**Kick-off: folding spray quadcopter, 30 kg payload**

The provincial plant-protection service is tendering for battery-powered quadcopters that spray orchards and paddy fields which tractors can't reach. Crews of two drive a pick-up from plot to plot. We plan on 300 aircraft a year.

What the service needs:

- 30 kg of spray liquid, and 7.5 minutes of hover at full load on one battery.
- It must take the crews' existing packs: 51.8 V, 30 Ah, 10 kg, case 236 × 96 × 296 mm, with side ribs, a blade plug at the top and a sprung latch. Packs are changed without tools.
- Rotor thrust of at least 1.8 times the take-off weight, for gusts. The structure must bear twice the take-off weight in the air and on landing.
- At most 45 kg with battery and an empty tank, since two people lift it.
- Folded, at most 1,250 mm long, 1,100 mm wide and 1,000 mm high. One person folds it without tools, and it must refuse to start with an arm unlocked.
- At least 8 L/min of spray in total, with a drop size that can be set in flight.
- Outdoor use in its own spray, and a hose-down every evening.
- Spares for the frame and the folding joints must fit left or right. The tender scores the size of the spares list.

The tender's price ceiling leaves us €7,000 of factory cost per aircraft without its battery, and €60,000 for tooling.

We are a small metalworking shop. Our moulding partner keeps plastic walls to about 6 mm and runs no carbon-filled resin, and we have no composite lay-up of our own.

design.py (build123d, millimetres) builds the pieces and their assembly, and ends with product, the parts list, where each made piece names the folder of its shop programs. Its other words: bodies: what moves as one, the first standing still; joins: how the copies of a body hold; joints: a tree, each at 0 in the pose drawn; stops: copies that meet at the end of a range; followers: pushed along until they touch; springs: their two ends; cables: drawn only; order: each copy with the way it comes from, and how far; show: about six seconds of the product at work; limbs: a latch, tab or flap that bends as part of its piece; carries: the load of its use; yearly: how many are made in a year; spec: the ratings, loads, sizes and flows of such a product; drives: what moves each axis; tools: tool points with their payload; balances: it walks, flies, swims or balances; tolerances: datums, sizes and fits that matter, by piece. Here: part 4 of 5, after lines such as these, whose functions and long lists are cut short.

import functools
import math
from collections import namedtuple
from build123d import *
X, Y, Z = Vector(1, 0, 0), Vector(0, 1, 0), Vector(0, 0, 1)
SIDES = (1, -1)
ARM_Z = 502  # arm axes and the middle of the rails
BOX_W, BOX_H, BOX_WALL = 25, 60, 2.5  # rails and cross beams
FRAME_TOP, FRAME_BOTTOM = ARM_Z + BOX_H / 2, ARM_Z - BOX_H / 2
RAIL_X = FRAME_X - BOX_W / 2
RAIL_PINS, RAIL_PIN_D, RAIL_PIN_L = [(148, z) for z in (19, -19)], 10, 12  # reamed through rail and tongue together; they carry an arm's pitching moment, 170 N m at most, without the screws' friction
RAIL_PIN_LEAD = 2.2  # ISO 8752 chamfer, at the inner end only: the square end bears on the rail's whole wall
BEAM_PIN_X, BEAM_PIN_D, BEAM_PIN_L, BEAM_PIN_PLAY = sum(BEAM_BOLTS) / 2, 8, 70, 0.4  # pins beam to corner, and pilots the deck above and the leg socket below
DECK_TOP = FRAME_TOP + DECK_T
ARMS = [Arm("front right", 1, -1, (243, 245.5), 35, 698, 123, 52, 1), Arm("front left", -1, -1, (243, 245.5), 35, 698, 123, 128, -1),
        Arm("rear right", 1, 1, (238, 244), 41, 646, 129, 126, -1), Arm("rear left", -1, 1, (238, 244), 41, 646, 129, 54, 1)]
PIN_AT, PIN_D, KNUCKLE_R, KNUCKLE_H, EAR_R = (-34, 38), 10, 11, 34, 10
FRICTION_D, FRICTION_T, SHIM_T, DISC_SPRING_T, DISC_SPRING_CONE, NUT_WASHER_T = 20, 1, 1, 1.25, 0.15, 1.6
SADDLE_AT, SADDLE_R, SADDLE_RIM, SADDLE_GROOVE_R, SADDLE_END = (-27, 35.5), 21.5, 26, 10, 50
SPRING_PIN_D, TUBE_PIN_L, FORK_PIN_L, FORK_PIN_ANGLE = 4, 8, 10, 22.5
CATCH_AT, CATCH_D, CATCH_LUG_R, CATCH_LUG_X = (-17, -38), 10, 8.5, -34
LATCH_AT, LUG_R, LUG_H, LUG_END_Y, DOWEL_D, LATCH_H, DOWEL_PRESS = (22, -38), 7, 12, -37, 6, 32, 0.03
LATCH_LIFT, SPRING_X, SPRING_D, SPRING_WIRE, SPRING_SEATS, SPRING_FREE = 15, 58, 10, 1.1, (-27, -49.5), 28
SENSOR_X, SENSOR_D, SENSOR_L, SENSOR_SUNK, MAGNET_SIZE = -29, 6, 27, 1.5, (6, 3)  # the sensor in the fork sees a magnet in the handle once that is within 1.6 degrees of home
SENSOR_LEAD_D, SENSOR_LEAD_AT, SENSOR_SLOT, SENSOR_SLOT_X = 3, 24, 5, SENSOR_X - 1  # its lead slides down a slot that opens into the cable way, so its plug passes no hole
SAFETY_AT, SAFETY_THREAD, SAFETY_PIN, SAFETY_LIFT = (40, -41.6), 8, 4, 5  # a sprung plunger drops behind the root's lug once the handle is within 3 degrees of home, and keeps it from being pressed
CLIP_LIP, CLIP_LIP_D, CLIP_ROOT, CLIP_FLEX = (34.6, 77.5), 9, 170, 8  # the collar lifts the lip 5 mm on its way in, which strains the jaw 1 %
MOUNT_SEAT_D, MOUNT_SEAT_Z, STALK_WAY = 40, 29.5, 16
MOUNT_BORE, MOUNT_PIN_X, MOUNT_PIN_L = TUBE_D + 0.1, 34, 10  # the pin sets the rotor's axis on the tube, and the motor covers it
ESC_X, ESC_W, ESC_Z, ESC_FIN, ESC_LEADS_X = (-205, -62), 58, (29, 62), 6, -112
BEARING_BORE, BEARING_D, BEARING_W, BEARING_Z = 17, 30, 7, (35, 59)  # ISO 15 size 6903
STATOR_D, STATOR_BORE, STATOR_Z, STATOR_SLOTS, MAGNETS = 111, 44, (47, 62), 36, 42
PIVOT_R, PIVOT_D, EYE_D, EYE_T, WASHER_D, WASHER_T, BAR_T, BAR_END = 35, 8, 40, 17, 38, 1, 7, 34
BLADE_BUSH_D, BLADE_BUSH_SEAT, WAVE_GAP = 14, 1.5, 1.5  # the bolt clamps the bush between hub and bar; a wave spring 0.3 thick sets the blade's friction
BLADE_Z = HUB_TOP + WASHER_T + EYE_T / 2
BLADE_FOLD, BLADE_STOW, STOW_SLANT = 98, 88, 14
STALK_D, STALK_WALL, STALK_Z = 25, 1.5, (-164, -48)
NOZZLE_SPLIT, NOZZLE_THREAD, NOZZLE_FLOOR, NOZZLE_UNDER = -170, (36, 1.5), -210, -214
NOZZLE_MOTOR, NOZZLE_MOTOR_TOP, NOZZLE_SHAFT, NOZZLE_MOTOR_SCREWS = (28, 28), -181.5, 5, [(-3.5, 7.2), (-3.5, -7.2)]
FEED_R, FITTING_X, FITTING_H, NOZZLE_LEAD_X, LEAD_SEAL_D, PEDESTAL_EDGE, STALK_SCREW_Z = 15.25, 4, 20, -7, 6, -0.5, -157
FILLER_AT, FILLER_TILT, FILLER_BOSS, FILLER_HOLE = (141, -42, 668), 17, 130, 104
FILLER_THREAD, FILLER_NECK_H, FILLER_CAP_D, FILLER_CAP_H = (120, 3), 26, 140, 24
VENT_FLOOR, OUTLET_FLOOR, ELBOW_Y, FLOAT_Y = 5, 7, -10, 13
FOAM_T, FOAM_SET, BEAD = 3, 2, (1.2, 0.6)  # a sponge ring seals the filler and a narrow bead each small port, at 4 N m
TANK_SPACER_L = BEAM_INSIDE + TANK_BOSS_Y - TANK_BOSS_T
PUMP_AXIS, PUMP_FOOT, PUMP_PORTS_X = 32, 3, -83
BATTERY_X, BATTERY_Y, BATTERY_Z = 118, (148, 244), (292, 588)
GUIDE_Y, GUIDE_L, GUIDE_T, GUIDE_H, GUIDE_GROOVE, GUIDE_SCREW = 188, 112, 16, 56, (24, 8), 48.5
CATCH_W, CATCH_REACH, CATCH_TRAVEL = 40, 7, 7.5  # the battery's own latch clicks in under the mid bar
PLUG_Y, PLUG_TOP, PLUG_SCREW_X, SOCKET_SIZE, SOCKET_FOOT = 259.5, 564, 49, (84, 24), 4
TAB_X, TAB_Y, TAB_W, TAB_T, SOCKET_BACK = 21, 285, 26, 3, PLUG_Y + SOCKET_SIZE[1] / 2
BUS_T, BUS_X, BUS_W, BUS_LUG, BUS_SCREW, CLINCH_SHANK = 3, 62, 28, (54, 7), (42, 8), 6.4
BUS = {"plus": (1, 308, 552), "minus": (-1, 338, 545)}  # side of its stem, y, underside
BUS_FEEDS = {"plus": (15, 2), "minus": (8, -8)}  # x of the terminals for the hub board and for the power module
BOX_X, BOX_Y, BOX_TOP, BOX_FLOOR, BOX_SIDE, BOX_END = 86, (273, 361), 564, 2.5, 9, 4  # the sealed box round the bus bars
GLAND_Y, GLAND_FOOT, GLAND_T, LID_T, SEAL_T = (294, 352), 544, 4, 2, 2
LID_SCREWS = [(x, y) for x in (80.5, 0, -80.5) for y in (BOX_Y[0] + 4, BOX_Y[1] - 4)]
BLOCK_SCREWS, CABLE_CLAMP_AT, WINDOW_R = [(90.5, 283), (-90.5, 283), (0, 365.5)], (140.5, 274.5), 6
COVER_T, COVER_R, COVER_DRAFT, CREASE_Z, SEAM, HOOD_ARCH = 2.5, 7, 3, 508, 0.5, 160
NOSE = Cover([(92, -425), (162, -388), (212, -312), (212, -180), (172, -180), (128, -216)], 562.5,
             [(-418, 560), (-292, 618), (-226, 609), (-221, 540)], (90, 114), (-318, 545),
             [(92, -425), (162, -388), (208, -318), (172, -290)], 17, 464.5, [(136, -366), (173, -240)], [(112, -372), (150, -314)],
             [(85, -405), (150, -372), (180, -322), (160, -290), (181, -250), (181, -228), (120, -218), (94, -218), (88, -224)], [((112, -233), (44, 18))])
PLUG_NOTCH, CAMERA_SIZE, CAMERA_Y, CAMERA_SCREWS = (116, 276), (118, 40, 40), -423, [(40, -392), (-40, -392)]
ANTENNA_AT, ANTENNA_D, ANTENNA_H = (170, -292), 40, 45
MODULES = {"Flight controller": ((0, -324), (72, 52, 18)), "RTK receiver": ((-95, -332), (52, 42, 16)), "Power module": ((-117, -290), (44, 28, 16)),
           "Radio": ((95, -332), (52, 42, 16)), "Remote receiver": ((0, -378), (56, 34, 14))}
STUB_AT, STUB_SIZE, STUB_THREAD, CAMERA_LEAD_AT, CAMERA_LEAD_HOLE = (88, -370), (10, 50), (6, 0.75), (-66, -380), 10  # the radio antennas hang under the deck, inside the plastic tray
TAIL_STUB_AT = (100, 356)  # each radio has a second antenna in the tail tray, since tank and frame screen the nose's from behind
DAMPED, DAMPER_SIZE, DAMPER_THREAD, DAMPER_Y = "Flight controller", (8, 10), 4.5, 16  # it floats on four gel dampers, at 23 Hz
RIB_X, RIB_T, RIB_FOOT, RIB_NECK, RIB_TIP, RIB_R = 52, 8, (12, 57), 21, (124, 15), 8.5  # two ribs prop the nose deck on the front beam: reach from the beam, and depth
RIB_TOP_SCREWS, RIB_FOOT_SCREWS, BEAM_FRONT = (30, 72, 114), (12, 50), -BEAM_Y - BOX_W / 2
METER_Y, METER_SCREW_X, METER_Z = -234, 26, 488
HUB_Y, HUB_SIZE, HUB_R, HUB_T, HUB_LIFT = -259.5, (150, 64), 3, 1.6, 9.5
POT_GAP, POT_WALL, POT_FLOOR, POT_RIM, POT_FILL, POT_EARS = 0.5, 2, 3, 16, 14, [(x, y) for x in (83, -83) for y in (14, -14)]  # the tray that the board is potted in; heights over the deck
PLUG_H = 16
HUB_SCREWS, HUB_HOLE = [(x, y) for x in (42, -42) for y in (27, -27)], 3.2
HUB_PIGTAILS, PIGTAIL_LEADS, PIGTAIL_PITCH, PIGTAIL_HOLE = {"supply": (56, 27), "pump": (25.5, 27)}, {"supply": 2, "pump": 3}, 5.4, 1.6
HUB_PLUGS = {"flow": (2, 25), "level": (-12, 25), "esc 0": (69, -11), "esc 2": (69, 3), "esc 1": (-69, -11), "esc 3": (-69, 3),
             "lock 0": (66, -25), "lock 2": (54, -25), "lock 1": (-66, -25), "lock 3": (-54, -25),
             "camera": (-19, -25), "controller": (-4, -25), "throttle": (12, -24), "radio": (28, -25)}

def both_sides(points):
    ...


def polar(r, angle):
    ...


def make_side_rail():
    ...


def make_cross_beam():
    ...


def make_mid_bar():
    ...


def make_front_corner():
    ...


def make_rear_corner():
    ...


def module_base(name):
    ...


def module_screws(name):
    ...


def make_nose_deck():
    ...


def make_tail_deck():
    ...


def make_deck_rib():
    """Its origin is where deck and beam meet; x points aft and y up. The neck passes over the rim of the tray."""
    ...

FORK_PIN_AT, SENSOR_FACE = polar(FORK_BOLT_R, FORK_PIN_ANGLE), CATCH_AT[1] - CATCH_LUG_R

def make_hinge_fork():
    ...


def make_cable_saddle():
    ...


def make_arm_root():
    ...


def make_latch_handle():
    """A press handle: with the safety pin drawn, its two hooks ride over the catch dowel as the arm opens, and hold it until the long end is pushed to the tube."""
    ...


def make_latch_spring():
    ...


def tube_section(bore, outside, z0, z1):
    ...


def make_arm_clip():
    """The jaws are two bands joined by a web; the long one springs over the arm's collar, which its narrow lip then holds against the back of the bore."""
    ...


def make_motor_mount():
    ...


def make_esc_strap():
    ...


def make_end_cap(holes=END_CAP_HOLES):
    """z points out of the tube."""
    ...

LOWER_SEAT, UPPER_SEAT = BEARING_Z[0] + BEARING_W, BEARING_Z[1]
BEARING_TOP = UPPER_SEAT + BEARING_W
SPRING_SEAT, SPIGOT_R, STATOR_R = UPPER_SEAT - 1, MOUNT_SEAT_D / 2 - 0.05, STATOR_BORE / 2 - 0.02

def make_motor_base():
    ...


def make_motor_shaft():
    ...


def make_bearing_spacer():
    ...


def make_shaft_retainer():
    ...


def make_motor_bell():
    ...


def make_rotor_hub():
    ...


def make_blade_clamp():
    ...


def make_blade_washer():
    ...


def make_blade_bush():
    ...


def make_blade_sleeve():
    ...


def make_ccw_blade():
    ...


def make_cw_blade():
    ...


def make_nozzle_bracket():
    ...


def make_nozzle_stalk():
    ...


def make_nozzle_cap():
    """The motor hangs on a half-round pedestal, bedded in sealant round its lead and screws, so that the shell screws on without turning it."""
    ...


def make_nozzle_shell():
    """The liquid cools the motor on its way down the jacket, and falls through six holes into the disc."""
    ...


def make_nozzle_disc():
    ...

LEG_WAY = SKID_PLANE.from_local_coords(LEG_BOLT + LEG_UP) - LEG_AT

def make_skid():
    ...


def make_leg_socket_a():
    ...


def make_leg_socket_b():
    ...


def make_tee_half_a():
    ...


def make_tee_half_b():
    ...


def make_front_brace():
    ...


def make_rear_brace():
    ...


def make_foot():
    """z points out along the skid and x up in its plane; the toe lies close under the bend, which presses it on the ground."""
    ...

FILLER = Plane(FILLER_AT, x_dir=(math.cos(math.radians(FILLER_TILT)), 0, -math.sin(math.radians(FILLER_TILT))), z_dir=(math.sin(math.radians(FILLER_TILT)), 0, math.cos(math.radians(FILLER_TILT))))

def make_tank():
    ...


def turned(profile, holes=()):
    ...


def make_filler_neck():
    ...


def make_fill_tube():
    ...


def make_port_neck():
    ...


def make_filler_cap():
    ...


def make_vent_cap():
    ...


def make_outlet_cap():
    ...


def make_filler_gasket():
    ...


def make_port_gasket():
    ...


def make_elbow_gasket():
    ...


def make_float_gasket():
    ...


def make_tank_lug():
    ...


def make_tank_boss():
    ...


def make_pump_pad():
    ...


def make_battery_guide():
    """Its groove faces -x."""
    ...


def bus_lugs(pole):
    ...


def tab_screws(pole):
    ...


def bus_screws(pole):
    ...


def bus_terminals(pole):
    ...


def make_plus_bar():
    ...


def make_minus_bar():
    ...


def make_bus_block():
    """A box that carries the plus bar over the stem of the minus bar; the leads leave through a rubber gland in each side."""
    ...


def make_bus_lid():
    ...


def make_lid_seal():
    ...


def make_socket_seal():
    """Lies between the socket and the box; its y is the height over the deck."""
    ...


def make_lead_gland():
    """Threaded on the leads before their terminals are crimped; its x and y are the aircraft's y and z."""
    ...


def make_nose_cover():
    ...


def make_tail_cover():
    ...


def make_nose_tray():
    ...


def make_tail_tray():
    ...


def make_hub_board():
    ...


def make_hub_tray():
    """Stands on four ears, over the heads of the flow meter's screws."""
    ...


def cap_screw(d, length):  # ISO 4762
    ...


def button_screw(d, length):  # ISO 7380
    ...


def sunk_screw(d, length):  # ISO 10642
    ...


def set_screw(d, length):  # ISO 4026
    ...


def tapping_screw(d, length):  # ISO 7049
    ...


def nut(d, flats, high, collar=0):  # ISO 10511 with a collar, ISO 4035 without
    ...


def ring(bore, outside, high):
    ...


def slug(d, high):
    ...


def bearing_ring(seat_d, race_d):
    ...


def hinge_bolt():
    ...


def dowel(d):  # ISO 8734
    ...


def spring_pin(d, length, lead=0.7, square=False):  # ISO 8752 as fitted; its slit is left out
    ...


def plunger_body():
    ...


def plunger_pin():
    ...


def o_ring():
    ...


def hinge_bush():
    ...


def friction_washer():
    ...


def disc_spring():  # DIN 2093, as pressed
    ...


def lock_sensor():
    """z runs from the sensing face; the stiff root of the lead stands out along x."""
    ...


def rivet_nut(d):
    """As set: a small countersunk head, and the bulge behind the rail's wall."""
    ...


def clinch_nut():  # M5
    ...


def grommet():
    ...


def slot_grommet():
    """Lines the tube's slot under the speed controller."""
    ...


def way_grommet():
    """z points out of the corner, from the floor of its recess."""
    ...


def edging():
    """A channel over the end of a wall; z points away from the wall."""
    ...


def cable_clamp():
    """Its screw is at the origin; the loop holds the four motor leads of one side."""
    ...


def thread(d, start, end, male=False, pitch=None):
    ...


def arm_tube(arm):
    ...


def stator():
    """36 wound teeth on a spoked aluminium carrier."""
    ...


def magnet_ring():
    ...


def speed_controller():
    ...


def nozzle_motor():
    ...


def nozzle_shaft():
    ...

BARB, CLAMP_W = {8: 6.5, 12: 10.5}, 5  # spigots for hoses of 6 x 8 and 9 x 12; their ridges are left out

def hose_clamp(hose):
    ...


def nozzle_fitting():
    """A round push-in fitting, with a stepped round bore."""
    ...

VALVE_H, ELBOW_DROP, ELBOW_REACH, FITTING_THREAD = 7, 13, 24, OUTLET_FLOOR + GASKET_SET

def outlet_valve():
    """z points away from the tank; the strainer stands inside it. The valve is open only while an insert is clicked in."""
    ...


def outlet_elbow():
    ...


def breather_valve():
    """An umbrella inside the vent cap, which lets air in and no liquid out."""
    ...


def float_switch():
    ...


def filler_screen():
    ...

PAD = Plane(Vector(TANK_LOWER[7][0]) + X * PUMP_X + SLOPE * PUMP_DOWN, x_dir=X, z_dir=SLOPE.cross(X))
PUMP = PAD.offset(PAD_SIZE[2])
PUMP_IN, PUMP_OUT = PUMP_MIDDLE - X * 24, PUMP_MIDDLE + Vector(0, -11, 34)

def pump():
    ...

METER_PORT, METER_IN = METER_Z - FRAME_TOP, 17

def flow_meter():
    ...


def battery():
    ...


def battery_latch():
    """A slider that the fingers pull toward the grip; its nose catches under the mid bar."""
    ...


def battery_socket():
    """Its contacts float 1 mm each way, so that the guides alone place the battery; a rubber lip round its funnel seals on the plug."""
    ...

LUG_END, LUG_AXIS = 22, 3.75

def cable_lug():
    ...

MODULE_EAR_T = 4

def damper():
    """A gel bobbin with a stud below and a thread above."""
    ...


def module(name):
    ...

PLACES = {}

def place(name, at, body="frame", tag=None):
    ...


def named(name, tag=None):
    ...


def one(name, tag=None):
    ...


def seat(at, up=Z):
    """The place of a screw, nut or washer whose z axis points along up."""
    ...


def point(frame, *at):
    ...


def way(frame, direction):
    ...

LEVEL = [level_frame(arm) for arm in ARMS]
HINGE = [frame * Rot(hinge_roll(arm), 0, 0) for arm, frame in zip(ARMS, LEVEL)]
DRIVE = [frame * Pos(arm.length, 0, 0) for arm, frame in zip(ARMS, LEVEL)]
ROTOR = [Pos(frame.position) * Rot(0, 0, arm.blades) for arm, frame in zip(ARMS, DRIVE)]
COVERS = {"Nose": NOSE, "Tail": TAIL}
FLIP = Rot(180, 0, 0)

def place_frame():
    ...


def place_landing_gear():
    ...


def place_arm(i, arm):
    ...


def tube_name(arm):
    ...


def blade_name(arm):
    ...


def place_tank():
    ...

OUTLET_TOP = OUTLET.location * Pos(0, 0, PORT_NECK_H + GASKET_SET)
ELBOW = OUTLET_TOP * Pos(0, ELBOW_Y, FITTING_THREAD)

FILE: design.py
def place_bays():
    for name, cover in COVERS.items():
        place(f"{name} deck", Pos(0, 0, FRAME_TOP))
        place(f"{name} cover", Pos())
        place(f"{name} tray", Pos())
        for x, y in both_sides(cover.posts):
            place(f"{name} cover post", Pos(x, y, DECK_TOP))
            place("Cover screw", Pos(x, y, cover.shoulder), tag=name)
        for x, y in both_sides(cover.hangers):
            place(f"{name} tray post", Pos(x, y, FRAME_TOP) * FLIP)
            place("Cover screw", Pos(x, y, cover.floor) * FLIP, tag=f"{name} tray")
    for x, y in both_sides([ANTENNA_AT]):
        place("Antenna", Pos(x, y, NOSE.shoulder))
        place("Antenna nut", Pos(x, y, NOSE.shoulder - COVER_T) * FLIP)
    place("Camera", Pos(0, CAMERA_Y, NOSE.floor + COVER_T))
    for x, y in CAMERA_SCREWS:
        place("Screw M3x8", Pos(x, y, NOSE.floor) * FLIP, tag="camera")
    for name, (at, _) in MODULES.items():
        place(name, Pos(*at, module_base(name)))
        for x, y in module_screws(name):
            place("Screw M3x8", Pos(x, y, module_base(name) + MODULE_EAR_T), tag="module")
    for x, y in module_screws(DAMPED):
        place("Controller damper", Pos(x, y, DECK_TOP))
    for s in SIDES:
        place("Deck rib", Plane((s * RIB_X - RIB_T / 2, BEAM_FRONT, FRAME_TOP), Y, X).location)
        for reach in RIB_TOP_SCREWS:
            place("Rib screw, thread lock", Pos(s * RIB_X, BEAM_FRONT - reach, DECK_TOP), tag="deck")
        for down in RIB_FOOT_SCREWS:
            place("Rib screw, thread lock", seat((s * RIB_X, BEAM_FRONT + BOX_WALL, FRAME_TOP - down), Y), tag="beam")
    place("Hub tray", Pos(0, HUB_Y, DECK_TOP))
    place("Potting", Pos(0, HUB_Y, DECK_TOP))
    place("Hub board", Pos(0, HUB_Y, DECK_TOP + HUB_LIFT))
    for x, y in HUB_SCREWS:
        place("Board screw", Pos(x, HUB_Y + y, DECK_TOP + HUB_LIFT + HUB_T))
    for x, y in POT_EARS:
        place("Screw M3x8", Pos(x, HUB_Y + y, DECK_TOP + POT_FLOOR + 1), tag="tray")
    for end, at in (("Nose", STUB_AT), ("Tail", TAIL_STUB_AT)):
        for x, y in both_sides([at]):
            place("Radio antenna", Pos(x, y, FRAME_TOP) * FLIP, tag=end)
            place("Radio antenna nut", Pos(x, y, DECK_TOP), tag=end)
    place("Camera grommet", Pos(*CAMERA_LEAD_AT, FRAME_TOP))
    place("Flow meter", Pos(0, METER_Y, FRAME_TOP))
    for along, reach, x in ((X, 34, 0), (-X, 34, 0), (Y, METER_IN, PUMP_OUT.X)):
        place("Hose clamp 8", seat(Vector(x, METER_Y, METER_Z) + along * (reach - 1 - CLAMP_W), along), tag="Flow meter-1")
    place("Battery socket", Pos())
    place("Battery", Pos(), "battery")
    place("Battery latch", Pos(), "battery latch")
    place("Bus block", Pos())
    place("Socket seal", Plane((0, BOX_Y[0], DECK_TOP), X, -Y).location)
    place("Lid seal", Pos(0, 0, BOX_TOP + FOAM_SET - FOAM_T))
    place("Bus lid", Pos(0, 0, BOX_TOP + FOAM_SET))
    for x, y in LID_SCREWS:
        place("Lid screw", Pos(x, y, BOX_TOP + FOAM_SET + LID_T))
    for s in SIDES:
        place("Meter screw", Pos(s * METER_SCREW_X, METER_Y, DECK_TOP))
        place("Deck screw", Pos(s * PLUG_SCREW_X, PLUG_Y, DECK_TOP + SOCKET_FOOT), tag="socket")
        at = Pos(s * CABLE_CLAMP_AT[0], CABLE_CLAMP_AT[1], DECK_TOP)
        place("Cable clamp", at * Rot(0, 0, 90 - 90 * s))
        place("Deck screw", at * Pos(0, 0, 1.5), tag="clamp")
        place("Lead gland", Plane.YZ.offset(s * (BOX_X - BOX_SIDE / 2) - GLAND_T / 2).location)
        place("Deck grommet", Pos(s * NOSE.windows[0][0][0], NOSE.windows[0][0][1], FRAME_TOP))
    for x, y in BLOCK_SCREWS:
        place("Deck screw", Pos(x, y, DECK_TOP + BOX_FLOOR), tag="block")
    for pole, (_, y, z) in BUS.items():
        top = z + BUS_T
        place(f"{pole.title()} bar", Pos(0, 0, z))
        for x, v in tab_screws(pole):
            place("Terminal screw, locking patch", Pos(x, v, top + TAB_T), tag="socket")
        for x, v in bus_terminals(pole):
            place("Clinch nut", Pos(x, v, z) * FLIP, tag=pole)
        for x, v in bus_screws(pole):
            place("Bus screw", Pos(x, v, top), tag=pole)
        for x, v, toward in [*((x, v, x) for x, v in bus_lugs(pole)), *((x, y, s) for x, s in zip(BUS_FEEDS[pole], SIDES))]:
            place("Fused lug" if (pole, v) == ("plus", y) else "Cable lug", Pos(x, v, top) * Rot(0, 0, 180 * (toward < 0)))
            place("Terminal screw, locking patch", Pos(x, v, top + 1), tag="lug")


place_frame()
place_landing_gear()
for number, an_arm in enumerate(ARMS):
    place_arm(number, an_arm)
place_tank()
place_bays()


def post_length(cover):
    return cover.shoulder - COVER_T - DECK_TOP


def hanger_length(cover):
    return FRAME_TOP - cover.floor - COVER_T


def copies(name, piece):
    return [at * piece for at, _, _ in PLACES[name]]


# ======================================================================== Cables and hoses

def cable(d, finish, *stops):
    """A cable along (body, point) stops, with each corner rounded to a little over three diameters."""
    points = [Vector(p) for _, p in stops]
    ways = [(b - a).normalized() for a, b in zip(points, points[1:])]
    turns = [0, *(math.radians(a.get_angle(b)) for a, b in zip(ways, ways[1:])), 0]
    wants = [3.25 * d * math.tan(t / 2) for t in turns]
    room = [min(1, (b - a).length / (u + v + 0.2)) for a, b, u, v in zip(points, points[1:], wants, wants[1:])]
    through = [(stops[0][0], points[0], ways[0])]
    for k in range(1, len(points) - 1):
        reach, before, after = wants[k] * min(room[k - 1], room[k]), ways[k - 1], ways[k]
        marks = [(points[k] - before * reach, before), (points[k] + after * reach, after)] if reach > 0.5 else [(points[k], after)]
        if turns[k] > 0.8:
            marks.insert(1, (points[k] + (after - before).normalized() * reach * math.tan(turns[k] / 4), (before + after).normalized()))
        through += [(stops[k][0], p, w) for p, w in marks if (p - through[-1][1]).length > 1]
    through.append((stops[-1][0], points[-1], ways[-1]))
    return {"d": d, "finish": finish, "through": [[body, [round(v, 2) for v in p], [round(v, 3) for v in w]] for body, p, w in through]}


def on_frame(side, *points):
    return [("frame", Vector(side * p[0], p[1], p[2])) for p in map(tuple, points)]


def lane(i, x, offset):
    """A point of a cable's lane through a hinge: x along the arm, offset toward the pin and up."""
    return point(LEVEL[i], x, -ARMS[i].side * ARMS[i].end * offset[0], offset[1])


SLACK_X, SLACK_R, SLACK_TURNS = (60, 430), 18.5, 3  # a loose coil in the tube pays out the 80 mm that the folded hinge spans


def slack(i, offset):
    (x0, x1), phase, steps = SLACK_X, math.degrees(math.atan2(offset[1], offset[0])), 8 * SLACK_TURNS
    coil = [(x0 + (x1 - x0) * k / steps, polar(SLACK_R, phase + 45 * k)) for k in range(steps + 1)]
    return [("frame", lane(i, SADDLE_AT[0], offset)), *((f"{ARMS[i].name} arm", lane(i, x, at)) for x, at in [(x0 - 45, offset), *coil, (x1 + 45, offset)])]


def out_to_esc(i, offset, entry, exit_x):
    arm, body = ARMS[i], f"{ARMS[i].name} arm"
    x = arm.length + ESC_LEADS_X + exit_x
    return [("frame", lane(i, entry, offset)), *slack(i, offset), (body, lane(i, x, offset)), (body, lane(i, x, (offset[0], ESC_Z[0] - 3)))]


def from_sensor(i, reach):
    """A lock sensor's lead turns down its slot into the cable way, and leaves by the corner's grommet."""
    y = SENSOR_FACE + SENSOR_SUNK + SENSOR_LEAD_AT
    return [("frame", point(HINGE[i], *at)) for at in ((SENSOR_X - SENSOR_D, y), (-41.5, y), (-47, -9.5), (reach, -9.5))]


def to_plug(name, height, aside=0):
    """Down into a plug of the hub board, or through the potting to the pads of a pigtail."""
    x, y = (HUB_PLUGS | HUB_PIGTAILS)[name]
    return on_frame(1, (x + aside, HUB_Y + y, height), (x + aside, HUB_Y + y, DECK_TOP + HUB_LIFT + HUB_T + PLUG_H * (name in HUB_PLUGS)))


def up_to_hub(side, x, y, z, name, height):
    """Through a window of the nose deck and down into a plug of the hub board."""
    return on_frame(side, (x, y, z), (x, y, height)) + to_plug(name, height)


def lug_end(pole, k):
    x, y = bus_lugs(pole)[k]
    return x + LUG_END, y, BUS[pole][2] + BUS_T + LUG_AXIS


def module_top(name, socket, lift=0):
    (x, y), (_, d, h) = MODULES[name]
    return x + 14 * socket, y + d / 2 - 8, module_base(name) + h - 1 + lift


RED, BLACK, HOSE = "#b02018 rubber", "black rubber", "#d8d8d0 plastic"
WAY_X = RAIL_X - 5  # the free strip inside a rail, beside the corners' tongues


def harness():
    out = []
    for s, front, rear in ((1, 0, 2), (-1, 1, 3)):
        f = lambda *points: on_frame(s, *points)
        along_rail = lambda z0, z1: f((WAY_X, 110, ARM_Z + z0), (WAY_X, -110, ARM_Z + z1))
        for pole, colour, x, high, via, z0, z1, offset, k in (("plus", RED, 171, 546.5, (168, 221, 537), 15.5, 6, (2, 6), 0), ("minus", BLACK, 164, 540.5, (160, 226, 538), 9, -0.5, (3, -0.5), 1)):
            start = lug_end(pole, 0)
            out.append(cable(6, colour, *f(start, (92, *start[1:]), (124, start[1], high), (x, start[1], high), (x, 250, high), via, (WAY_X, 184, ARM_Z + z0)), *along_rail(z0, z1),
                             *f((WAY_X, -180, ARM_Z + z1)), *out_to_esc(front, offset, -73, 8 * k)))
        for pole, colour, x, high, z, y, offset, entry, k in (("plus", RED, 150, 546.5, 524, 194, (-2.5, 6.5), -98, 0), ("minus", BLACK, 157, 540.5, 517, 198, (-7.5, -2), -95, 1)):
            start = lug_end(pole, 1)
            out.append(cable(6, colour, *f(start, (92, *start[1:]), (122, start[1], high), (x, start[1], high), (x, 246, 545), (139, 220, z), (139, y, ARM_Z + offset[1] + 3)), *out_to_esc(rear, offset, entry, 8 * k)))
        out.append(cable(4, BLACK, *reversed(up_to_hub(s, 126, -237, ARM_Z, f"esc {front}", 577)), *f((150, -195, ARM_Z)), *out_to_esc(front, (-5, 2), -92, -10)))
        out.append(cable(4, BLACK, *reversed(up_to_hub(s, 118, -233, ARM_Z - 6.5, f"esc {rear}", 582)), *f((165, -205, ARM_Z - 6.5), (WAY_X, -183, ARM_Z - 6.5)),
                         *reversed(along_rail(3.5, -6.5)), *f((WAY_X, 177, ARM_Z + 3)), *out_to_esc(rear, (6, 3), -73, -10)))
        out.append(cable(3, BLACK, *from_sensor(front, -82), *up_to_hub(s, 108, -238, ARM_Z - 8, f"lock {front}", 587)))
        out.append(cable(3, BLACK, *from_sensor(rear, -80), *f((WAY_X - 1, 178, ARM_Z - 0.5)), *along_rail(-0.5, -11), *f((WAY_X, -183, ARM_Z - 11), (160, -205, ARM_Z - 11)),
                         *up_to_hub(s, 100, -234, ARM_Z - 11, f"lock {rear}", 591)))
        body, drive = f"{ARMS[rear].name} arm", DRIVE[rear]
        out.append(cable(8, HOSE, *f((34, METER_Y, METER_Z), (140, METER_Y, METER_Z - 5), (WAY_X, -186, ARM_Z - 18)), *reversed(along_rail(-7, -18)), *f((WAY_X, 175, ARM_Z - 8)), ("frame", lane(rear, -70, (-2, -8))),
                         *slack(rear, (-2, -8)), *((body, point(drive, *p)) for p in ((-120, 0, -8), (-60, 0, 4), (2.3, 0, 4), (2.3, 0, -70), (FITTING_X, 0, STALK_Z[0] + FITTING_H + 20), (FITTING_X, 0, STALK_Z[0] + FITTING_H)))))
        out.append(cable(4, BLACK, *((body, point(drive, *p)) for p in ((ESC_LEADS_X + 19, 0, ESC_Z[0] - 3), (ESC_LEADS_X + 19, -4, 11), (-50, -10, -6), (-4.2, 0, -8), (-4.2, 0, -60),
                                                                         (NOZZLE_LEAD_X, 0, -120), (NOZZLE_LEAD_X, 0, NOZZLE_MOTOR_TOP)))))
    for arm, drive in zip(ARMS, DRIVE):
        for y in (-5.4, 0, 5.4):  # three phases
            out.append(cable(5, BLACK, *((f"{arm.name} arm", point(drive, x, y, z)) for x, z in ((ESC_X[1], 37), (-52, 37), (-44, STATOR_Z[0] - 4)))))
    f = lambda *points: on_frame(1, *points)
    for pole, colour, dx in (("plus", RED, 1.6), ("minus", BLACK, -1.6)):
        _, y, z = BUS[pole]
        z += BUS_T + LUG_AXIS
        module = Vector(module_top("Power module", -1)) - X * dx
        for s, x, end in zip(SIDES, BUS_FEEDS[pole], (to_plug("supply", 568 + dx, 1.7 * dx), f((module.X, module.Y, 568 + dx), module))):
            out.append(cable(3, colour, *on_frame(s, (s * x + LUG_END, y, z), (90, y, z), (116, y, 551), (179 + dx, 306 - 4 * dx, 551), (179 + dx, 214, 536), (WAY_X + dx, 184, ARM_Z + 21),
                                                  (WAY_X + dx, 110, ARM_Z + 20.2), (WAY_X + dx, -183, ARM_Z + 14), (160, -208, ARM_Z + 14), (95 + dx, -238, ARM_Z + 14), (95 + dx, -238, 568 + dx)), *end))
    elbow = point(ELBOW, 0, -ELBOW_REACH, ELBOW_DROP)
    out.append(cable(12, HOSE, *f(elbow, elbow - Y * 44, (elbow.X, PUMP_IN.Y, PUMP_IN.Z), PUMP_IN)))
    out.append(cable(8, HOSE, *f(PUMP_OUT, (PUMP_OUT.X, PUMP_OUT.Y + 2, METER_Z), (PUMP_OUT.X, METER_Y + METER_IN, METER_Z))))
    lead = PUMP.from_local_coords((-40, 30, PUMP_AXIS))
    out.append(cable(5, BLACK, *f(lead, lead + PUMP.y_dir * 16, (26, -196, 350), (26, -194, 450), (60, -232, 476)), *f((102, -230, 478), (102, -230, 572)), *to_plug("pump", 572)))
    level = point(OUTLET_TOP, 0, FLOAT_Y, OUTLET_FLOOR)
    out.append(cable(2.5, BLACK, *f(level, level - Z * 12, (-30, -40, 188), (-28, -86, 226), (-24, -195, 310), (-24, -190, 455), (-60, -228, 476)), *up_to_hub(-1, 94, -232, 476, "level", 575)))
    out.append(cable(2.5, BLACK, *f((22, METER_Y, 508), (93, METER_Y + 2, 508), (93, METER_Y + 2, 584)), *to_plug("flow", 584)))
    camera_z = NOSE.floor + 25
    out.append(cable(4, BLACK, *f((-CAMERA_SIZE[0] / 2, -392, camera_z), (-74, -392, camera_z), (-74, -388, 506), (*CAMERA_LEAD_AT, 518), (*CAMERA_LEAD_AT, 549), (-50, -350, 568)), *to_plug("camera", 581)))
    for name, socket, plug in (("Flight controller", 0, "controller"), ("Flight controller", 1, "throttle"), ("Radio", -1, "radio")):
        out.append(cable(3, BLACK, *f(module_top(name, socket), module_top(name, socket, 24)), *to_plug(plug, module_top(name, socket, 24)[2])))
    for name, socket, lift, other in (("Power module", 1, 14, -2), ("RTK receiver", 1, 20, -1), ("Remote receiver", 1, 17, 2)):
        out.append(cable(3, BLACK, *f(module_top(name, socket), module_top(name, socket, lift), module_top("Flight controller", other, lift - 2), module_top("Flight controller", other))))
    for s, name, socket, via in ((1, "Radio", 0, []), (-1, "Remote receiver", -1, [(-70, -362, 558)])):
        out.append(cable(2.5, BLACK, *on_frame(s, (*STUB_AT, FRAME_TOP + 10), (*STUB_AT, 555)), *f(*via, module_top(name, socket, 12), module_top(name, socket))))
    for s, name, socket, via in ((1, "Radio", 1, [(112, -228, 566), (128, -262, 552)]), (-1, "Remote receiver", 0, [(112, -228, 566), (100, -270, 574), (40, -356, 574)])):
        over_deck = [(*TAIL_STUB_AT, FRAME_TOP + 10), (*TAIL_STUB_AT, 550.5), (165, 350, 549), (197, 318, 548), (184, 286, 549), (184, 214, 537), (194, 193, 531)]
        in_rail = [(WAY_X + 3.6, 181, ARM_Z + 12.5), (WAY_X + 3.6, 110, ARM_Z + 12.5), (RAIL_X + 3, 30, ARM_Z + 21), (WAY_X, -110, ARM_Z + 21), (WAY_X, -183, ARM_Z + 19), (160, -208, ARM_Z + 19), (112, -228, ARM_Z + 19)]
        out.append(cable(2.5, BLACK, *on_frame(s, *over_deck, *in_rail, *via), *f(module_top(name, socket, 12), module_top(name, socket))))
    stud = NOSE.shoulder - 9
    for s, socket, via in ((1, 0, [(128, -304, 544), (100, -302, 561), (50, -332, 569), (-50, -332, 569)]), (-1, -1, [(-150, -312, 543), (-130, -314, 549), (-122, -318, 561)])):
        out.append(cable(2.5, BLACK, *on_frame(s, (*ANTENNA_AT, stud), (*ANTENNA_AT, 543)), *f(*via, module_top("RTK receiver", socket, 12), module_top("RTK receiver", socket))))
    return out


# ======================================================================== Order of assembly

def numbers(v):
    return [round(c, 4) for c in v]


def put(names, source=None, travel=40, **more):
    names = [names] if isinstance(names, str) else names
    return {"put": names, **({"from": numbers(source), "travel": travel} if source is not None else {}), **more}


def fit(name, tag=None, travel=30, sign=1):
    """Steps for screws and the like, each along its own axis."""
    steps = {}
    for copy in named(name, tag):
        at = PLACES[name][int(copy.rpartition("-")[2]) - 1][0]
        steps.setdefault(tuple(round(c, 3) + 0 for c in way(at, Z * sign)), (way(at, Z * sign), []))[1].append(copy)
    return [put(names, source, travel) for source, names in steps.values()]


def group(name, steps, source, travel, **more):
    return [{"group": name, "steps": steps}, put(f"@{name}", source, travel, **more)]


def arm_steps(i, arm):
    out, pin, away = (way(HINGE[i], v) for v in (X, Z, -Y))
    n = lambda name: one(name, i)
    rings = lambda k: [named("Bearing outer ring", i)[k], named("Bearing inner ring", i)[k]]
    motor = [put(n("Motor base")), put(rings(0), -Z), put(n("Bearing spacer"), Z, 50), put(n("Bearing spring"), Z), put(rings(1), Z), put(n("Stator"), Z), put(n("Motor shaft"), Z, 60),
             put(n("Shaft retainer"), -Z), *fit("Retainer screw, thread lock", i),
             *group(f"bell {i + 1}", [put(n("Motor bell")), put(n("Magnet ring"), -Z)], Z, 60), put(n("Rotor hub"), Z), *fit("Hub screw, thread lock", i)]
    steps = [put(n("Arm root")), put(n(tube_name(arm)), out, 100), *fit("Tube pin", i), put(n("Motor mount"), out, 130), *fit("Mount pin", i),
             *fit("Clamp screw, thread lock", i), put(n("End cap"), out), *fit("Cap screw, thread lock", i), put(n("Slot grommet"), Z), put(n("Speed controller"), Z, 60), put(n("ESC strap"), -Z, 60),
             *fit("Strap screw, thread lock", i), *fit("ESC screw, thread lock", i), *group(f"motor {i + 1}", motor, Z, 60), *fit("Motor screw, thread lock", i)]
    if arm.end > 0:
        head = [put(n("Nozzle cap")), put(n("Nozzle seal"), -Z), put(n("Lead seal"), -Z), put([n("Nozzle motor"), n("Nozzle shaft")], -Z), *fit("Nozzle motor screw", i, 50),
                *fit("Nozzle fitting", i), put(n("Nozzle shell"), -Z, 70), put(n("Nozzle disc"), -Z), *fit("Disc screw, thread lock", i)]
        steps += [put(n("Mount grommet"), -Z), put(n("Nozzle bracket"), -Z), *fit("Bracket screw, thread lock", i), put(n("Nozzle stalk"), -Z),
                  *group(f"nozzle {i + 1}", head, -Z, 40), *fit("Stalk screw, thread lock", i)]
    fork = [put(n("Hinge fork")), *fit("Hinge bush", i), *fit("Friction washer", i), put(n("Catch dowel"), pin, 50), put(n("Lock sensor"), away), *fit("Fork pin", i),
            put(n("Cable saddle"), out), *fit("Saddle screw, thread lock", i)]
    bolt = [put(n("Hinge bolt")), *(put(copy, -pin, 80) for copy in named("Disc spring", i) + named("Hinge shim", i))]
    handle = [put(n("Latch handle")), put(n("Lock magnet"), -away)]
    return (fit("Way grommet", i) + group(f"fork {i + 1}", fork, out, 30) + fit("Fork screw", i, 60) + group(f"arm {i + 1}", steps, out, 120)
            + group(f"hinge bolt {i + 1}", bolt, pin, 74) + [*fit("Hinge washer", i, 13), *fit("Lock nut M8", i, 12), put(n("Latch spring"), away)]
            + group(f"handle {i + 1}", handle, None, 0, path=[numbers(away * 20), numbers(away * 20 - pin * math.copysign(50, pin.Z))])
            + [put(n("Latch dowel"), pin, 36), put([n("Safety plunger"), n("Safety pin")], way(PLACES["Safety pin"][i][0], Z), 20)])


def assembly_order():
    corner = lambda i: one("Rear corner" if i > 1 else "Front corner", i)
    end = lambda e, right, left: [put(one("Cross beam", e)), put(corner(right), X, 70), put(corner(left), -X, 70), *fit("Beam pin", right, 80), *fit("Beam pin", left, 80)]
    order = [*end(-1, 0, 1),
             *(step for s in SIDES for step in group(f"rail {s}", [put(one("Side rail", s)), *fit("Rivet nut M4", s), *fit("Rivet nut M5", s), *fit("Grommet edging", s)], Y, 70)),
             *group("rear end", end(1, 2, 3), Y, 70), *fit("Rail screw, thread lock"), *fit("Rail pin")]
    tank = [put("Tank-1"), put(named("Tank lug"), Y), put(named("Tank boss"), -Y), *(step for s in SIDES for step in fit("Brass insert", s)),
            *group("filler", [put("Filler neck-1"), put("Fill tube-1", -FILLER.z_dir)], FILLER.z_dir, 160), *fit("Port neck"),
            *group("pad", [put("Pump pad-1"), *fit("Brass insert", "pump")], PAD.z_dir, 30), put("Pump-1", PAD.z_dir, 60), *fit("Pump screw"),
            *fit("Hose clamp 12", "Pump-1", 10), *fit("Hose clamp 8", "Pump-1", 10),
            *group("outlet", [put("Outlet cap-1"), put([one("Port gasket", "Outlet cap"), "Float gasket-1"], Z), put("Float switch-1", Z, 50), put("Elbow gasket-1", -Z),
                              put(["Outlet valve-1", "Outlet elbow-1"], -Z, 60), *fit("Hose clamp 12", "Outlet elbow-1")], -Z, 60),
            *group("vent", [put("Vent cap-1"), put(one("Port gasket", "Vent cap"), -Z), put("Breather valve-1", -Z)], Z, 40)]
    nose = [put("Nose deck-1"), put(named("Deck rib"), -Z), *fit("Rib screw, thread lock", "deck"), *fit("Deck grommet"), put("Flow meter-1", -Z), *fit("Meter screw"), *fit("Hose clamp 8", "Flow meter-1"),
            *group("hub", [put("Hub tray-1"), put("Hub board-1", Z), *fit("Board screw"), put("Potting-1", in_place="poured")], Z, 40), *fit("Screw M3x8", "tray"),
            *fit("Camera grommet"), *fit("Radio antenna", "Nose"), *fit("Radio antenna nut", "Nose"), *fit("Controller damper"),
            put([f"{name}-1" for name in MODULES], Z), *fit("Screw M3x8", "module"), *fit("Nose cover post")]
    bar = lambda pole, source, travel: group(f"{pole} bar", [put(f"{pole.title()} bar-1"), *fit("Clinch nut", pole)], source, travel) + fit("Bus screw", pole)
    tail = [put("Tail deck-1"), put(named("Battery guide"), -Z), *fit("Guide screw", "deck"), put("Bus block-1", Z), *fit("Deck screw", "block"), *bar("minus", Z, 40), *bar("plus", Z, 40),
            *group("socket", [put("Battery socket-1"), put("Socket seal-1", Y)], -Y, 30), *fit("Deck screw", "socket"), *fit("Terminal screw, locking patch", "socket"),
            put(named("Lead gland"), Z), *fit("Cable lug"), *fit("Fused lug"), *fit("Terminal screw, locking patch", "lug"), put("Lid seal-1", Z), put("Bus lid-1", Z), *fit("Lid screw"),
            *fit("Radio antenna", "Tail"), *fit("Radio antenna nut", "Tail"), *fit("Tail cover post")]
    order += group("nose deck", nose, Z, 200) + fit("Rib screw, thread lock", "beam", 40) + group("tail deck", tail, Z, 200)
    for i, arm in enumerate(ARMS):
        order += arm_steps(i, arm)
    order += fit("Cable clamp") + fit("Deck screw", "clamp")
    for s in SIDES:
        skid = [put(one("Skid", s)), *(put(one("Foot", (s, e)), along=one("Skid", s)) for e in SIDES)]
        for e in SIDES:
            skid += [put(one("Leg socket A" if s == e else "Leg socket B", (s, e)), Vector(s * LEG_WAY.X, e * LEG_WAY.Y, LEG_WAY.Z), 60), *fit("Leg bolt", (s, e), 60), *fit("Lock nut M5", (s, e))]
        order += group(f"skid {'right' if s > 0 else 'left'}", skid, -Z, 60) + fit("Beam bolt", s, 90)
    for e, name in zip(SIDES, ("Rear", "Front")):
        order.append(put(f"{name} brace-1", Y * e, 60))
        order += [step for s in SIDES for piece in ("Tee half A", "Tee half B", "Tee screw", "Lock nut M4") for step in fit(piece, (s, e))]
    order += group("tank", tank, Z, 450) + [put(named("Tank spacer"), -Z, 60), *fit("Tank screw", None, 60)]
    for i, arm in enumerate(ARMS):
        order += [put(one("Arm clip", i), X * arm.side), *fit("Clip screw", i)]
    order += fit("Nose tray post") + fit("Tail tray post")
    order += group("nose tray", [put("Nose tray-1"), put("Camera-1", Z, 60), *fit("Screw M3x8", "camera")], -Z, 80) + fit("Cover screw", "Nose tray")
    order += [put("Tail tray-1", -Z, 100), *fit("Cover screw", "Tail tray"), put("Tail cover-1", Z, 120), *fit("Cover screw", "Tail")]
    order += group("nose cover", [put("Nose cover-1"), *fit("Antenna"), *fit("Antenna nut")], Z, 200) + fit("Cover screw", "Nose")
    order += fit("Blade bush") + fit("Lower blade washer")
    for _, body, (i, k) in PLACES["Blade sleeve"]:  # a blade comes out of its mould with the sleeve in it
        order += group(body, [put(one("Blade sleeve", (i, k))), put(one(blade_name(ARMS[i]), (i, k)), Z)], Z, 30)
    order += fit("Upper blade washer") + fit("Wave washer") + fit("Blade clamp") + fit("Blade bolt, thread lock", None, 40)
    order += [put("Filler screen-1", FILLER.z_dir, 80), *group("filler cap", [put("Filler cap-1"), put("Filler gasket-1", -FILLER.z_dir)], FILLER.z_dir, 40)]
    # The battery stands in its guides as a gauge while the mid bar is screwed down over its latch.
    return order + [put(["Battery-1", "Battery latch-1"], Z, 330), put("Mid bar-1", Z, 200), *fit("Bar screw, thread lock", None, 40), *fit("Guide screw", "bar", 50)]


# ======================================================================== Joins and joints

def joins():
    out = [["Tank-1", copy, "weld"] for copy in named("Tank lug") + named("Tank boss") + named("Port neck") + ["Filler neck-1", "Pump pad-1"]] + [["Fill tube-1", "Filler neck-1", "weld"]]
    out += [[copy, "Pump pad-1", "press"] for copy in named("Brass insert", "pump")] + [["Filler screen-1", "Filler neck-1", "rests"], ["Breather valve-1", "Vent cap-1", "press"]]
    for s in SIDES:
        out.append([one("Brass insert", s), one("Tank boss", s), "press"])  # the knurled inserts are set in hot
        out += [[copy, one("Side rail", s), "stake"] for copy in named("Rivet nut M4", s) + named("Rivet nut M5", s)]  # upset with a pulling tool
        out += [[copy, one("Side rail", s), "glue"] for copy in named("Grommet edging", s)]
        for e in SIDES:
            out.append([one("Foot", (s, e)), one("Skid", s), "press"])
    out.append(["Potting-1", "Hub tray-1", "glue"])
    out += [[copy, f"{pole.title()} bar-1", "press"] for pole in BUS for copy in named("Clinch nut", pole)]
    out += [[f"{name}-{k + 1}", spigot, "crimp"] for name in ("Hose clamp 8", "Hose clamp 12") for k, (_, _, spigot) in enumerate(PLACES[name])]
    for i, arm in enumerate(ARMS):
        n, tube = lambda name: one(name, i), one(tube_name(arm), i)
        corner = n("Rear corner" if arm.end > 0 else "Front corner")
        out += [[copy, corner, "press"] for copy in (n("Beam pin"), n("Way grommet"), *named("Rail pin", i))] + [[copy, one("Side rail", arm.side), "press"] for copy in named("Rail pin", i)]
        out += [[copy, n("Hinge fork"), "press"] for copy in named("Hinge bush", i) + named("Catch dowel", i) + named("Fork pin", i)] + [[copy, n("Arm root"), "press"] for copy in named("Tube pin", i)]
        out += [[copy, n("Hinge fork"), "glue"] for copy in named("Friction washer", i) + named("Lock sensor", i)]
        out += [[n("Latch dowel"), n("Arm root"), "press"], [n("Lock magnet"), n("Latch handle"), "glue"], [tube, n("Arm root"), "glue"],
                [n("Motor mount"), tube, "clamp"], [n("Mount pin"), n("Motor mount"), "press"], [n("Slot grommet"), tube, "press"], [n("Stator"), n("Motor base"), "glue"], [n("Magnet ring"), n("Motor bell"), "glue"]]
        out += [[one(blade_name(arm), (i, k)), one("Blade sleeve", (i, k)), "overmould"] for k in (0, 1)]
        out += [[n("Bearing outer ring"), n("Motor base"), "press"]] + [[copy, n("Motor shaft"), "press"] for copy in named("Bearing inner ring", i)]
        if arm.end > 0:
            out += [[n("Nozzle stalk"), n("Nozzle bracket"), "glue"], [n("Lead seal"), n("Nozzle cap"), "press"], [n("Mount grommet"), n("Motor mount"), "press"]]
    return out


def hinge(name, on, moves, at, axis, **more):
    return {"name": name, "type": "hinge", "on": on, "moves": moves, "at": numbers(at), "axis": numbers(axis), **more}


def stowed(i):
    """Blades side by side, lying back along their arm."""
    arm, inward = ARMS[i], way(LEVEL[i], -X)
    angle = math.degrees(math.atan2(inward.Y, inward.X)) - 90 - arm.blades - STOW_SLANT * arm.side * arm.end
    return {f"{arm.name} rotor": round((angle + 180) % 360 - 180), f"{arm.name} blade 1": BLADE_STOW, f"{arm.name} blade 2": -BLADE_STOW}


def joints():
    out = []
    for i, arm in enumerate(ARMS):
        name, pin, plunger = arm.name, way(HINGE[i], Z), PLACES["Safety pin"][i][0]
        out += [hinge(f"{name} fold", "frame", f"{name} arm", point(HINGE[i], *PIN_AT), pin, range=[0, arm.fold], after={f"{name} safety": SAFETY_LIFT, f"{name} latch": LATCH_LIFT, f"{name} clip": CLIP_FLEX, **stowed(i)},
                      holds_by=[one("Arm root", i), one("Friction washer", i)]),  # the hinge nut is set to 16 N m of friction; in flight the latch holds
                hinge(f"{name} latch", f"{name} arm", f"{name} latch", point(HINGE[i], *LATCH_AT), pin, range=[0, LATCH_LIFT], after={f"{name} safety": SAFETY_LIFT}),
                {"name": f"{name} safety", "type": "slide", "on": f"{name} latch", "moves": f"{name} safety", "at": numbers(plunger.position), "axis": numbers(way(plunger, Z)),
                 "range": [0, SAFETY_LIFT], "holds_by": "hand"},  # its spring is inside the plunger, and it can't be parked: let go, it rides on the lug until the handle is home
                hinge(f"{name} rotor", f"{name} arm", f"{name} rotor", point(DRIVE[i], 0, 0, BEARING_TOP), Z)]
        out += [hinge(f"{name} blade {k + 1}", f"{name} rotor", f"{name} blade {k + 1}", point(ROTOR[i], PIVOT_R * (1 - 2 * k), 0, BLADE_Z), Z, range=[-BLADE_FOLD, BLADE_FOLD],
                      holds_by=[one("Upper blade washer", (i, k)), one(blade_name(arm), (i, k))]) for k in (0, 1)]
        if arm.end > 0:
            out.append(hinge(f"{name} disc", f"{name} arm", f"{name} disc", point(DRIVE[i], 0, 0, NOZZLE_FLOOR), Z))
    out += [{"name": "battery", "type": "slide", "on": "frame", "moves": "battery", "at": [0, GUIDE_Y, FRAME_TOP], "axis": [0, 0, 1], "range": [0, 300], "comes_out": True,
             "holds_by": ["Battery latch-1", "Mid bar-1"], "after": {"battery latch": CATCH_TRAVEL}},
            {"name": "battery latch", "type": "slide", "on": "battery", "moves": "battery latch", "at": [0, BATTERY_Y[0], FRAME_TOP], "axis": [0, 1, 0], "range": [0, CATCH_TRAVEL],
             "holds_by": "hand"},  # its spring is inside the battery's case
            {"name": "filler cap", "type": "screw", "on": "frame", "moves": "filler cap", "at": list(FILLER_AT), "axis": numbers(FILLER.z_dir), "pitch": FILLER_THREAD[1], "range": [0, 2520], "comes_out": True}]
    return out


def stops():
    out = [("battery latch", at, "Battery latch-1", "Battery-1") for at in (0, CATCH_TRAVEL)]
    for i, arm in enumerate(ARMS):
        out += [(f"{arm.name} {joint}", at, one(a, i), one(b, i)) for joint, at, a, b in
                (("fold", 0, "Arm root", "Hinge fork"), ("fold", arm.fold, "Arm root", "Arm clip"), ("latch", 0, "Latch handle", "Arm root"), ("latch", LATCH_LIFT, "Latch handle", "Arm root"))]
        out += [(f"{arm.name} blade {k + 1}", s * BLADE_FOLD, one(blade_name(arm), (i, k)), one("Rotor hub", i)) for k in (0, 1) for s in SIDES]
    return [{"joint": joint, "at": at, "between": [a, b]} for joint, at, a, b in out]


def show():
    running = {f"{arm.name} rotor": 1440 * arm.spin for arm in ARMS} | {f"{arm.name} disc": -2880 for arm in ARMS if arm.end > 0}
    laid_back = {joint: value + running.get(joint, 0) for i in range(4) for joint, value in stowed(i).items()}
    return [{"move": running, "seconds": 3, "steady": True}, {"move": laid_back | {f"{arm.name} safety": SAFETY_LIFT for arm in ARMS}, "seconds": 1},
            {"move": {f"{arm.name} latch": LATCH_LIFT for arm in ARMS}, "seconds": 0.5},
            {"move": {f"{arm.name} fold": arm.fold for arm in ARMS}, "seconds": 2},
            *({"move": {f"{arm.name} {part}": 0 for arm in ARMS}, "seconds": 0.25} for part in ("latch", "safety"))]


def bodies():
    out = {"frame": []}
    for name, places in PLACES.items():
        for k, (_, body, _) in enumerate(places):
            out.setdefault(body, []).append(f"{name}-{k + 1}")
    return out


def made(folder, material, finish, **more):
    return {"folder": folder, "material": material, "finish": finish, **more}


def bought(name, finish, material, grams=None, **more):
    return {"bought": name, "finish": finish, "material": material, **({"grams": grams} if grams else {}), **more}


def standard(name, grade="A2", finish="blackened stainless steel"):
    """Screws, nuts and washers are stainless, since the aircraft flies in its own spray."""
    return {"bought": f"{name} {grade}".strip(), "finish": finish}


def on_axis(size, z0, z1, male=False):
    return [thread(size[0], (0, 0, z0), (0, 0, z1), male, size[1])]


ALUMINIUM, PROFILE, POM, SPONGE = "aluminium 6061-T6", "aluminium 6063-T6", "acetal (POM)", "foam"  # the foam is closed-cell EPDM
ANODISED, RAIL_GREY, COVER_GREY, PLASTIC, TANK_WHITE = "#1e1e1e anodised", "#262a38 anodised", "#484b5e plastic", "#1c1c1c plastic", "#a6a8ba plastic"
MOTOR = "frameless brushless outrunner motor 111 x 15 mm, 95 rpm/V, 52 V 2600 W, sensorless"
NOZZLE_DRIVE = "sealed brushless nozzle motor 28 x 28 mm, 52 V 500 W peak, sensorless, with shaft seal"
PLUNGER = "stainless index plunger M8, pin 4, stroke 5, spring return, without rest position"
BEARING = "deep groove ball bearing 6903 2RS C3, 17 x 30 x 7"
COUPLING = "self-closing quick coupling M16 with strainer and swivel elbow insert for 9 x 12 hose"
BATTERY = "lithium battery 14S, 51.8 V 30 Ah, with protection board, fuse, thermistor and sprung latch"

if __name__ == "__main__":
    assembly = Compound(children=[
        *copies("Side rail", make_side_rail()),  # Side rail
        *copies("Cross beam", make_cross_beam()),  # Cross beam
        *copies("Mid bar", make_mid_bar()),  # Mid bar
        *copies("Front corner", make_front_corner()),  # Front corner
        *copies("Rear corner", make_rear_corner()),  # Rear corner
        *copies("Nose deck", make_nose_deck()),  # Nose deck
        *copies("Deck rib", make_deck_rib()),  # Deck rib
        *copies("Tail deck", make_tail_deck()),  # Tail deck
        *copies("Hinge fork", make_hinge_fork()),  # Hinge fork
        *copies("Arm root", make_arm_root()),  # Arm root
        *copies("Cable saddle", make_cable_saddle()),  # Cable saddle
        *copies("Latch handle", make_latch_handle()),  # Latch handle
        *copies("Latch spring", make_latch_spring()),  # Latch spring

        *copies("Arm clip", make_arm_clip()),  # Arm clip
        *copies("Motor mount", make_motor_mount()),  # Motor mount
        *copies("ESC strap", make_esc_strap()),  # ESC strap
        *copies("End cap", make_end_cap()),  # End cap
        *copies("Motor base", make_motor_base()),  # Motor base
        *copies("Motor shaft", make_motor_shaft()),  # Motor shaft
        *copies("Bearing spacer", make_bearing_spacer()),  # Bearing spacer
        *copies("Shaft retainer", make_shaft_retainer()),  # Shaft retainer
        *copies("Motor bell", make_motor_bell()),  # Motor bell
        *copies("Rotor hub", make_rotor_hub()),  # Rotor hub
        *copies("Blade clamp", make_blade_clamp()),  # Blade clamp
        *copies("Lower blade washer", make_blade_washer()),  # Lower blade washer
        *copies("Upper blade washer", make_blade_washer()),  # Upper blade washer
        *copies("Blade bush", make_blade_bush()),  # Blade bush
        *copies("Blade sleeve", make_blade_sleeve()),  # Blade sleeve
        *copies("Rotor blade CCW", make_ccw_blade()),  # Rotor blade CCW
        *copies("Rotor blade CW", make_cw_blade()),  # Rotor blade CW
        *copies("Nozzle bracket", make_nozzle_bracket()),  # Nozzle bracket
        *copies("Nozzle stalk", make_nozzle_stalk()),  # Nozzle stalk
        *copies("Nozzle cap", make_nozzle_cap()),  # Nozzle cap
        *copies("Nozzle shell", make_nozzle_shell()),  # Nozzle shell
        *copies("Nozzle disc", make_nozzle_disc()),  # Nozzle disc
        *copies("Skid", make_skid()),  # Skid
        *copies("Leg socket A", make_leg_socket_a()),  # Leg socket A
        *copies("Leg socket B", make_leg_socket_b()),  # Leg socket B
        *copies("Tee half A", make_tee_half_a()),  # Tee half A
        *copies("Tee half B", make_tee_half_b()),  # Tee half B
        *copies("Front brace", make_front_brace()),  # Front brace
        *copies("Rear brace", make_rear_brace()),  # Rear brace
        *copies("Foot", make_foot()),  # Foot
        *copies("Tank", make_tank()),  # Tank
        *copies("Filler neck", make_filler_neck()),  # Filler neck
        *copies("Fill tube", make_fill_tube()),  # Fill tube
        *copies("Port neck", make_port_neck()),  # Port neck
        *copies("Filler cap", make_filler_cap()),  # Filler cap
        *copies("Vent cap", make_vent_cap()),  # Vent cap
        *copies("Outlet cap", make_outlet_cap()),  # Outlet cap
        *copies("Filler gasket", make_filler_gasket()),  # Filler gasket
        *copies("Port gasket", make_port_gasket()),  # Port gasket
        *copies("Elbow gasket", make_elbow_gasket()),  # Elbow gasket
        *copies("Float gasket", make_float_gasket()),  # Float gasket
        *copies("Tank lug", make_tank_lug()),  # Tank lug
        *copies("Tank boss", make_tank_boss()),  # Tank boss
        *copies("Pump pad", make_pump_pad()),  # Pump pad
        *copies("Battery guide", make_battery_guide()),  # Battery guide
        *copies("Plus bar", make_plus_bar()),  # Plus bar
        *copies("Minus bar", make_minus_bar()),  # Minus bar
        *copies("Bus block", make_bus_block()),  # Bus block
        *copies("Bus lid", make_bus_lid()),  # Bus lid
        *copies("Lid seal", make_lid_seal()),  # Lid seal
        *copies("Socket seal", make_socket_seal()),  # Socket seal
        *copies("Lead gland", make_lead_gland()),  # Lead gland
        *copies("Nose cover", make_nose_cover()),  # Nose cover
        *copies("Tail cover", make_tail_cover()),  # Tail cover
        *copies("Nose tray", make_nose_tray()),  # Nose tray
        *copies("Tail tray", make_tail_tray()),  # Tail tray
        *copies("Hub board", make_hub_board()),  # Hub board
        *copies("Hub tray", make_hub_tray()),  # Hub tray
        *copies("Rail screw, thread lock", button_screw(5, 12)),  # Rail screw, thread lock
        *copies("Beam bolt", cap_screw(6, 75)),  # Beam bolt
        *copies("Bar screw, thread lock", cap_screw(5, 8)),  # Bar screw, thread lock
        *copies("Guide screw", cap_screw(5, 16)),  # Guide screw
        *copies("Clip screw", button_screw(4, 12)),  # Clip screw
        *copies("Leg bolt", cap_screw(5, 55)),  # Leg bolt
        *copies("Tee screw", button_screw(4, 16)),  # Tee screw
        *copies("Fork screw", cap_screw(6, 45)),  # Fork screw
        *copies("Saddle screw, thread lock", cap_screw(4, 10)),  # Saddle screw, thread lock
        *copies("Rib screw, thread lock", button_screw(4, 12)),  # Rib screw, thread lock
        *copies("Clamp screw, thread lock", cap_screw(5, 20)),  # Clamp screw, thread lock
        *copies("Cap screw, thread lock", button_screw(3, 8)),  # Cap screw, thread lock
        *copies("Motor screw, thread lock", cap_screw(4, 14)),  # Motor screw, thread lock
        *copies("ESC screw, thread lock", cap_screw(4, 12)),  # ESC screw, thread lock
        *copies("Strap screw, thread lock", cap_screw(4, 10)),  # Strap screw, thread lock
        *copies("Retainer screw, thread lock", sunk_screw(6, 16)),  # Retainer screw, thread lock
        *copies("Hub screw, thread lock", cap_screw(5, 20)),  # Hub screw, thread lock
        *copies("Blade bolt, thread lock", sunk_screw(8, 40)),  # Blade bolt, thread lock
        *copies("Bracket screw, thread lock", cap_screw(4, 16)),  # Bracket screw, thread lock
        *copies("Nozzle motor screw", cap_screw(3, 25)),  # Nozzle motor screw
        *copies("Stalk screw, thread lock", set_screw(4, 6)),  # Stalk screw, thread lock
        *copies("Disc screw, thread lock", button_screw(3, 8)),  # Disc screw, thread lock
        *copies("Pump screw", cap_screw(4, 8)),  # Pump screw
        *copies("Tank screw", cap_screw(4, 35)),  # Tank screw
        *copies("Cover screw", button_screw(4, 8)),  # Cover screw
        *copies("Screw M3x8", button_screw(3, 8)),  # Screw M3x8
        *copies("Deck screw", button_screw(4, 8)),  # Deck screw
        *copies("Meter screw", button_screw(4, 12)),  # Meter screw
        *copies("Terminal screw, locking patch", button_screw(5, 8)),  # Terminal screw, locking patch
        *copies("Bus screw", tapping_screw(3.5, 9.5)),  # Bus screw
        *copies("Lid screw", tapping_screw(2.9, 9.5)),  # Lid screw
        *copies("Board screw", tapping_screw(2.9, 6.5)),  # Board screw
        *copies("Lock nut M5", nut(5, 8, 4.7, 1.5)),  # Lock nut M5
        *copies("Lock nut M4", nut(4, 7, 3.2, 1.8)),  # Lock nut M4
        *copies("Antenna nut", nut(10, 16, 5)),  # Antenna nut
        *copies("Wave washer", ring(15, 28, WAVE_GAP)),  # Wave washer
        *copies("Hinge bolt", hinge_bolt()),  # Hinge bolt
        *copies("Friction washer", friction_washer()),  # Friction washer
        *copies("Disc spring", disc_spring()),  # Disc spring
        *copies("Hinge shim", ring(PIN_D + 0.1, FRICTION_D + 2, SHIM_T)),  # Hinge shim
        *copies("Hinge washer", ring(8.4, 16, NUT_WASHER_T)),  # Hinge washer
        *copies("Lock nut M8", nut(8, 13, 6.8, 2.4)),  # Lock nut M8
        *copies("Catch dowel", dowel(CATCH_D)),  # Catch dowel
        *copies("Latch dowel", dowel(DOWEL_D)),  # Latch dowel
        *copies("Safety plunger", plunger_body()),  # Safety plunger
        *copies("Safety pin", plunger_pin()),  # Safety pin
        *copies("Tube pin", spring_pin(SPRING_PIN_D, TUBE_PIN_L)),  # Tube pin
        *copies("Fork pin", spring_pin(SPRING_PIN_D, FORK_PIN_L)),  # Fork pin
        *copies("Mount pin", spring_pin(SPRING_PIN_D, MOUNT_PIN_L)),  # Mount pin
        *copies("Beam pin", spring_pin(BEAM_PIN_D, BEAM_PIN_L)),  # Beam pin
        *copies("Rail pin", spring_pin(RAIL_PIN_D, RAIL_PIN_L, RAIL_PIN_LEAD, square=True)),  # Rail pin
        *copies("Lock magnet", slug(*MAGNET_SIZE)),  # Lock magnet
        *copies("Nozzle seal", o_ring()),  # Nozzle seal
        *copies("Brass insert", turned(tube_section(4, 5, -6, 0))),  # Brass insert
        *copies("Tank spacer", ring(4.3, 16, TANK_SPACER_L)),  # Tank spacer
        *copies("Clinch nut", clinch_nut()),  # Clinch nut
        *copies("Rivet nut M4", rivet_nut(4)),  # Rivet nut M4
        *copies("Rivet nut M5", rivet_nut(5)),  # Rivet nut M5
        *copies("Bearing inner ring", bearing_ring(BEARING_BORE, 21.2)),  # Bearing inner ring
        *copies("Bearing outer ring", bearing_ring(BEARING_D, 21.4)),  # Bearing outer ring
        *copies("Bearing spring", ring(26, 29.6, UPPER_SEAT - SPRING_SEAT)),  # Bearing spring
        *copies("Hinge bush", hinge_bush()),  # Hinge bush
        *copies("Lock sensor", lock_sensor()),  # Lock sensor
        *copies("Front arm tube", arm_tube(ARMS[0])),  # Front arm tube
        *copies("Rear arm tube", arm_tube(ARMS[2])),  # Rear arm tube
        *copies("Stator", stator()),  # Stator
        *copies("Magnet ring", magnet_ring()),  # Magnet ring
        *copies("Speed controller", speed_controller()),  # Speed controller
        *copies("Nozzle motor", nozzle_motor()),  # Nozzle motor
        *copies("Nozzle shaft", nozzle_shaft()),  # Nozzle shaft
        *copies("Nozzle fitting", nozzle_fitting()),  # Nozzle fitting
        *copies("Hose clamp 8", hose_clamp(8)),  # Hose clamp 8
        *copies("Hose clamp 12", hose_clamp(12)),  # Hose clamp 12
        *copies("Lead seal", ring(4, LEAD_SEAL_D + 0.6, 18)),  # Lead seal
        *copies("Mount grommet", ring(STALK_WAY - 3, STALK_WAY + 0.6, 20)),  # Mount grommet
        *copies("Slot grommet", slot_grommet()),  # Slot grommet
        *copies("Outlet valve", outlet_valve()),  # Outlet valve
        *copies("Outlet elbow", outlet_elbow()),  # Outlet elbow
        *copies("Breather valve", breather_valve()),  # Breather valve
        *copies("Float switch", float_switch()),  # Float switch
        *copies("Filler screen", filler_screen()),  # Filler screen
        *copies("Pump", pump()),  # Pump
        *copies("Flow meter", flow_meter()),  # Flow meter
        *copies("Battery", battery()),  # Battery
        *copies("Battery latch", battery_latch()),  # Battery latch
        *copies("Battery socket", battery_socket()),  # Battery socket
        *copies("Cable lug", cable_lug()),  # Cable lug
        *copies("Fused lug", cable_lug()),  # Fused lug
        *copies("Cable clamp", cable_clamp()),  # Cable clamp
        *copies("Deck grommet", grommet()),  # Deck grommet
        *copies("Way grommet", way_grommet()),  # Way grommet
        *copies("Grommet edging", edging()),  # Grommet edging
        *copies("Flight controller", module("Flight controller")),  # Flight controller
        *copies("Controller damper", damper()),  # Controller damper
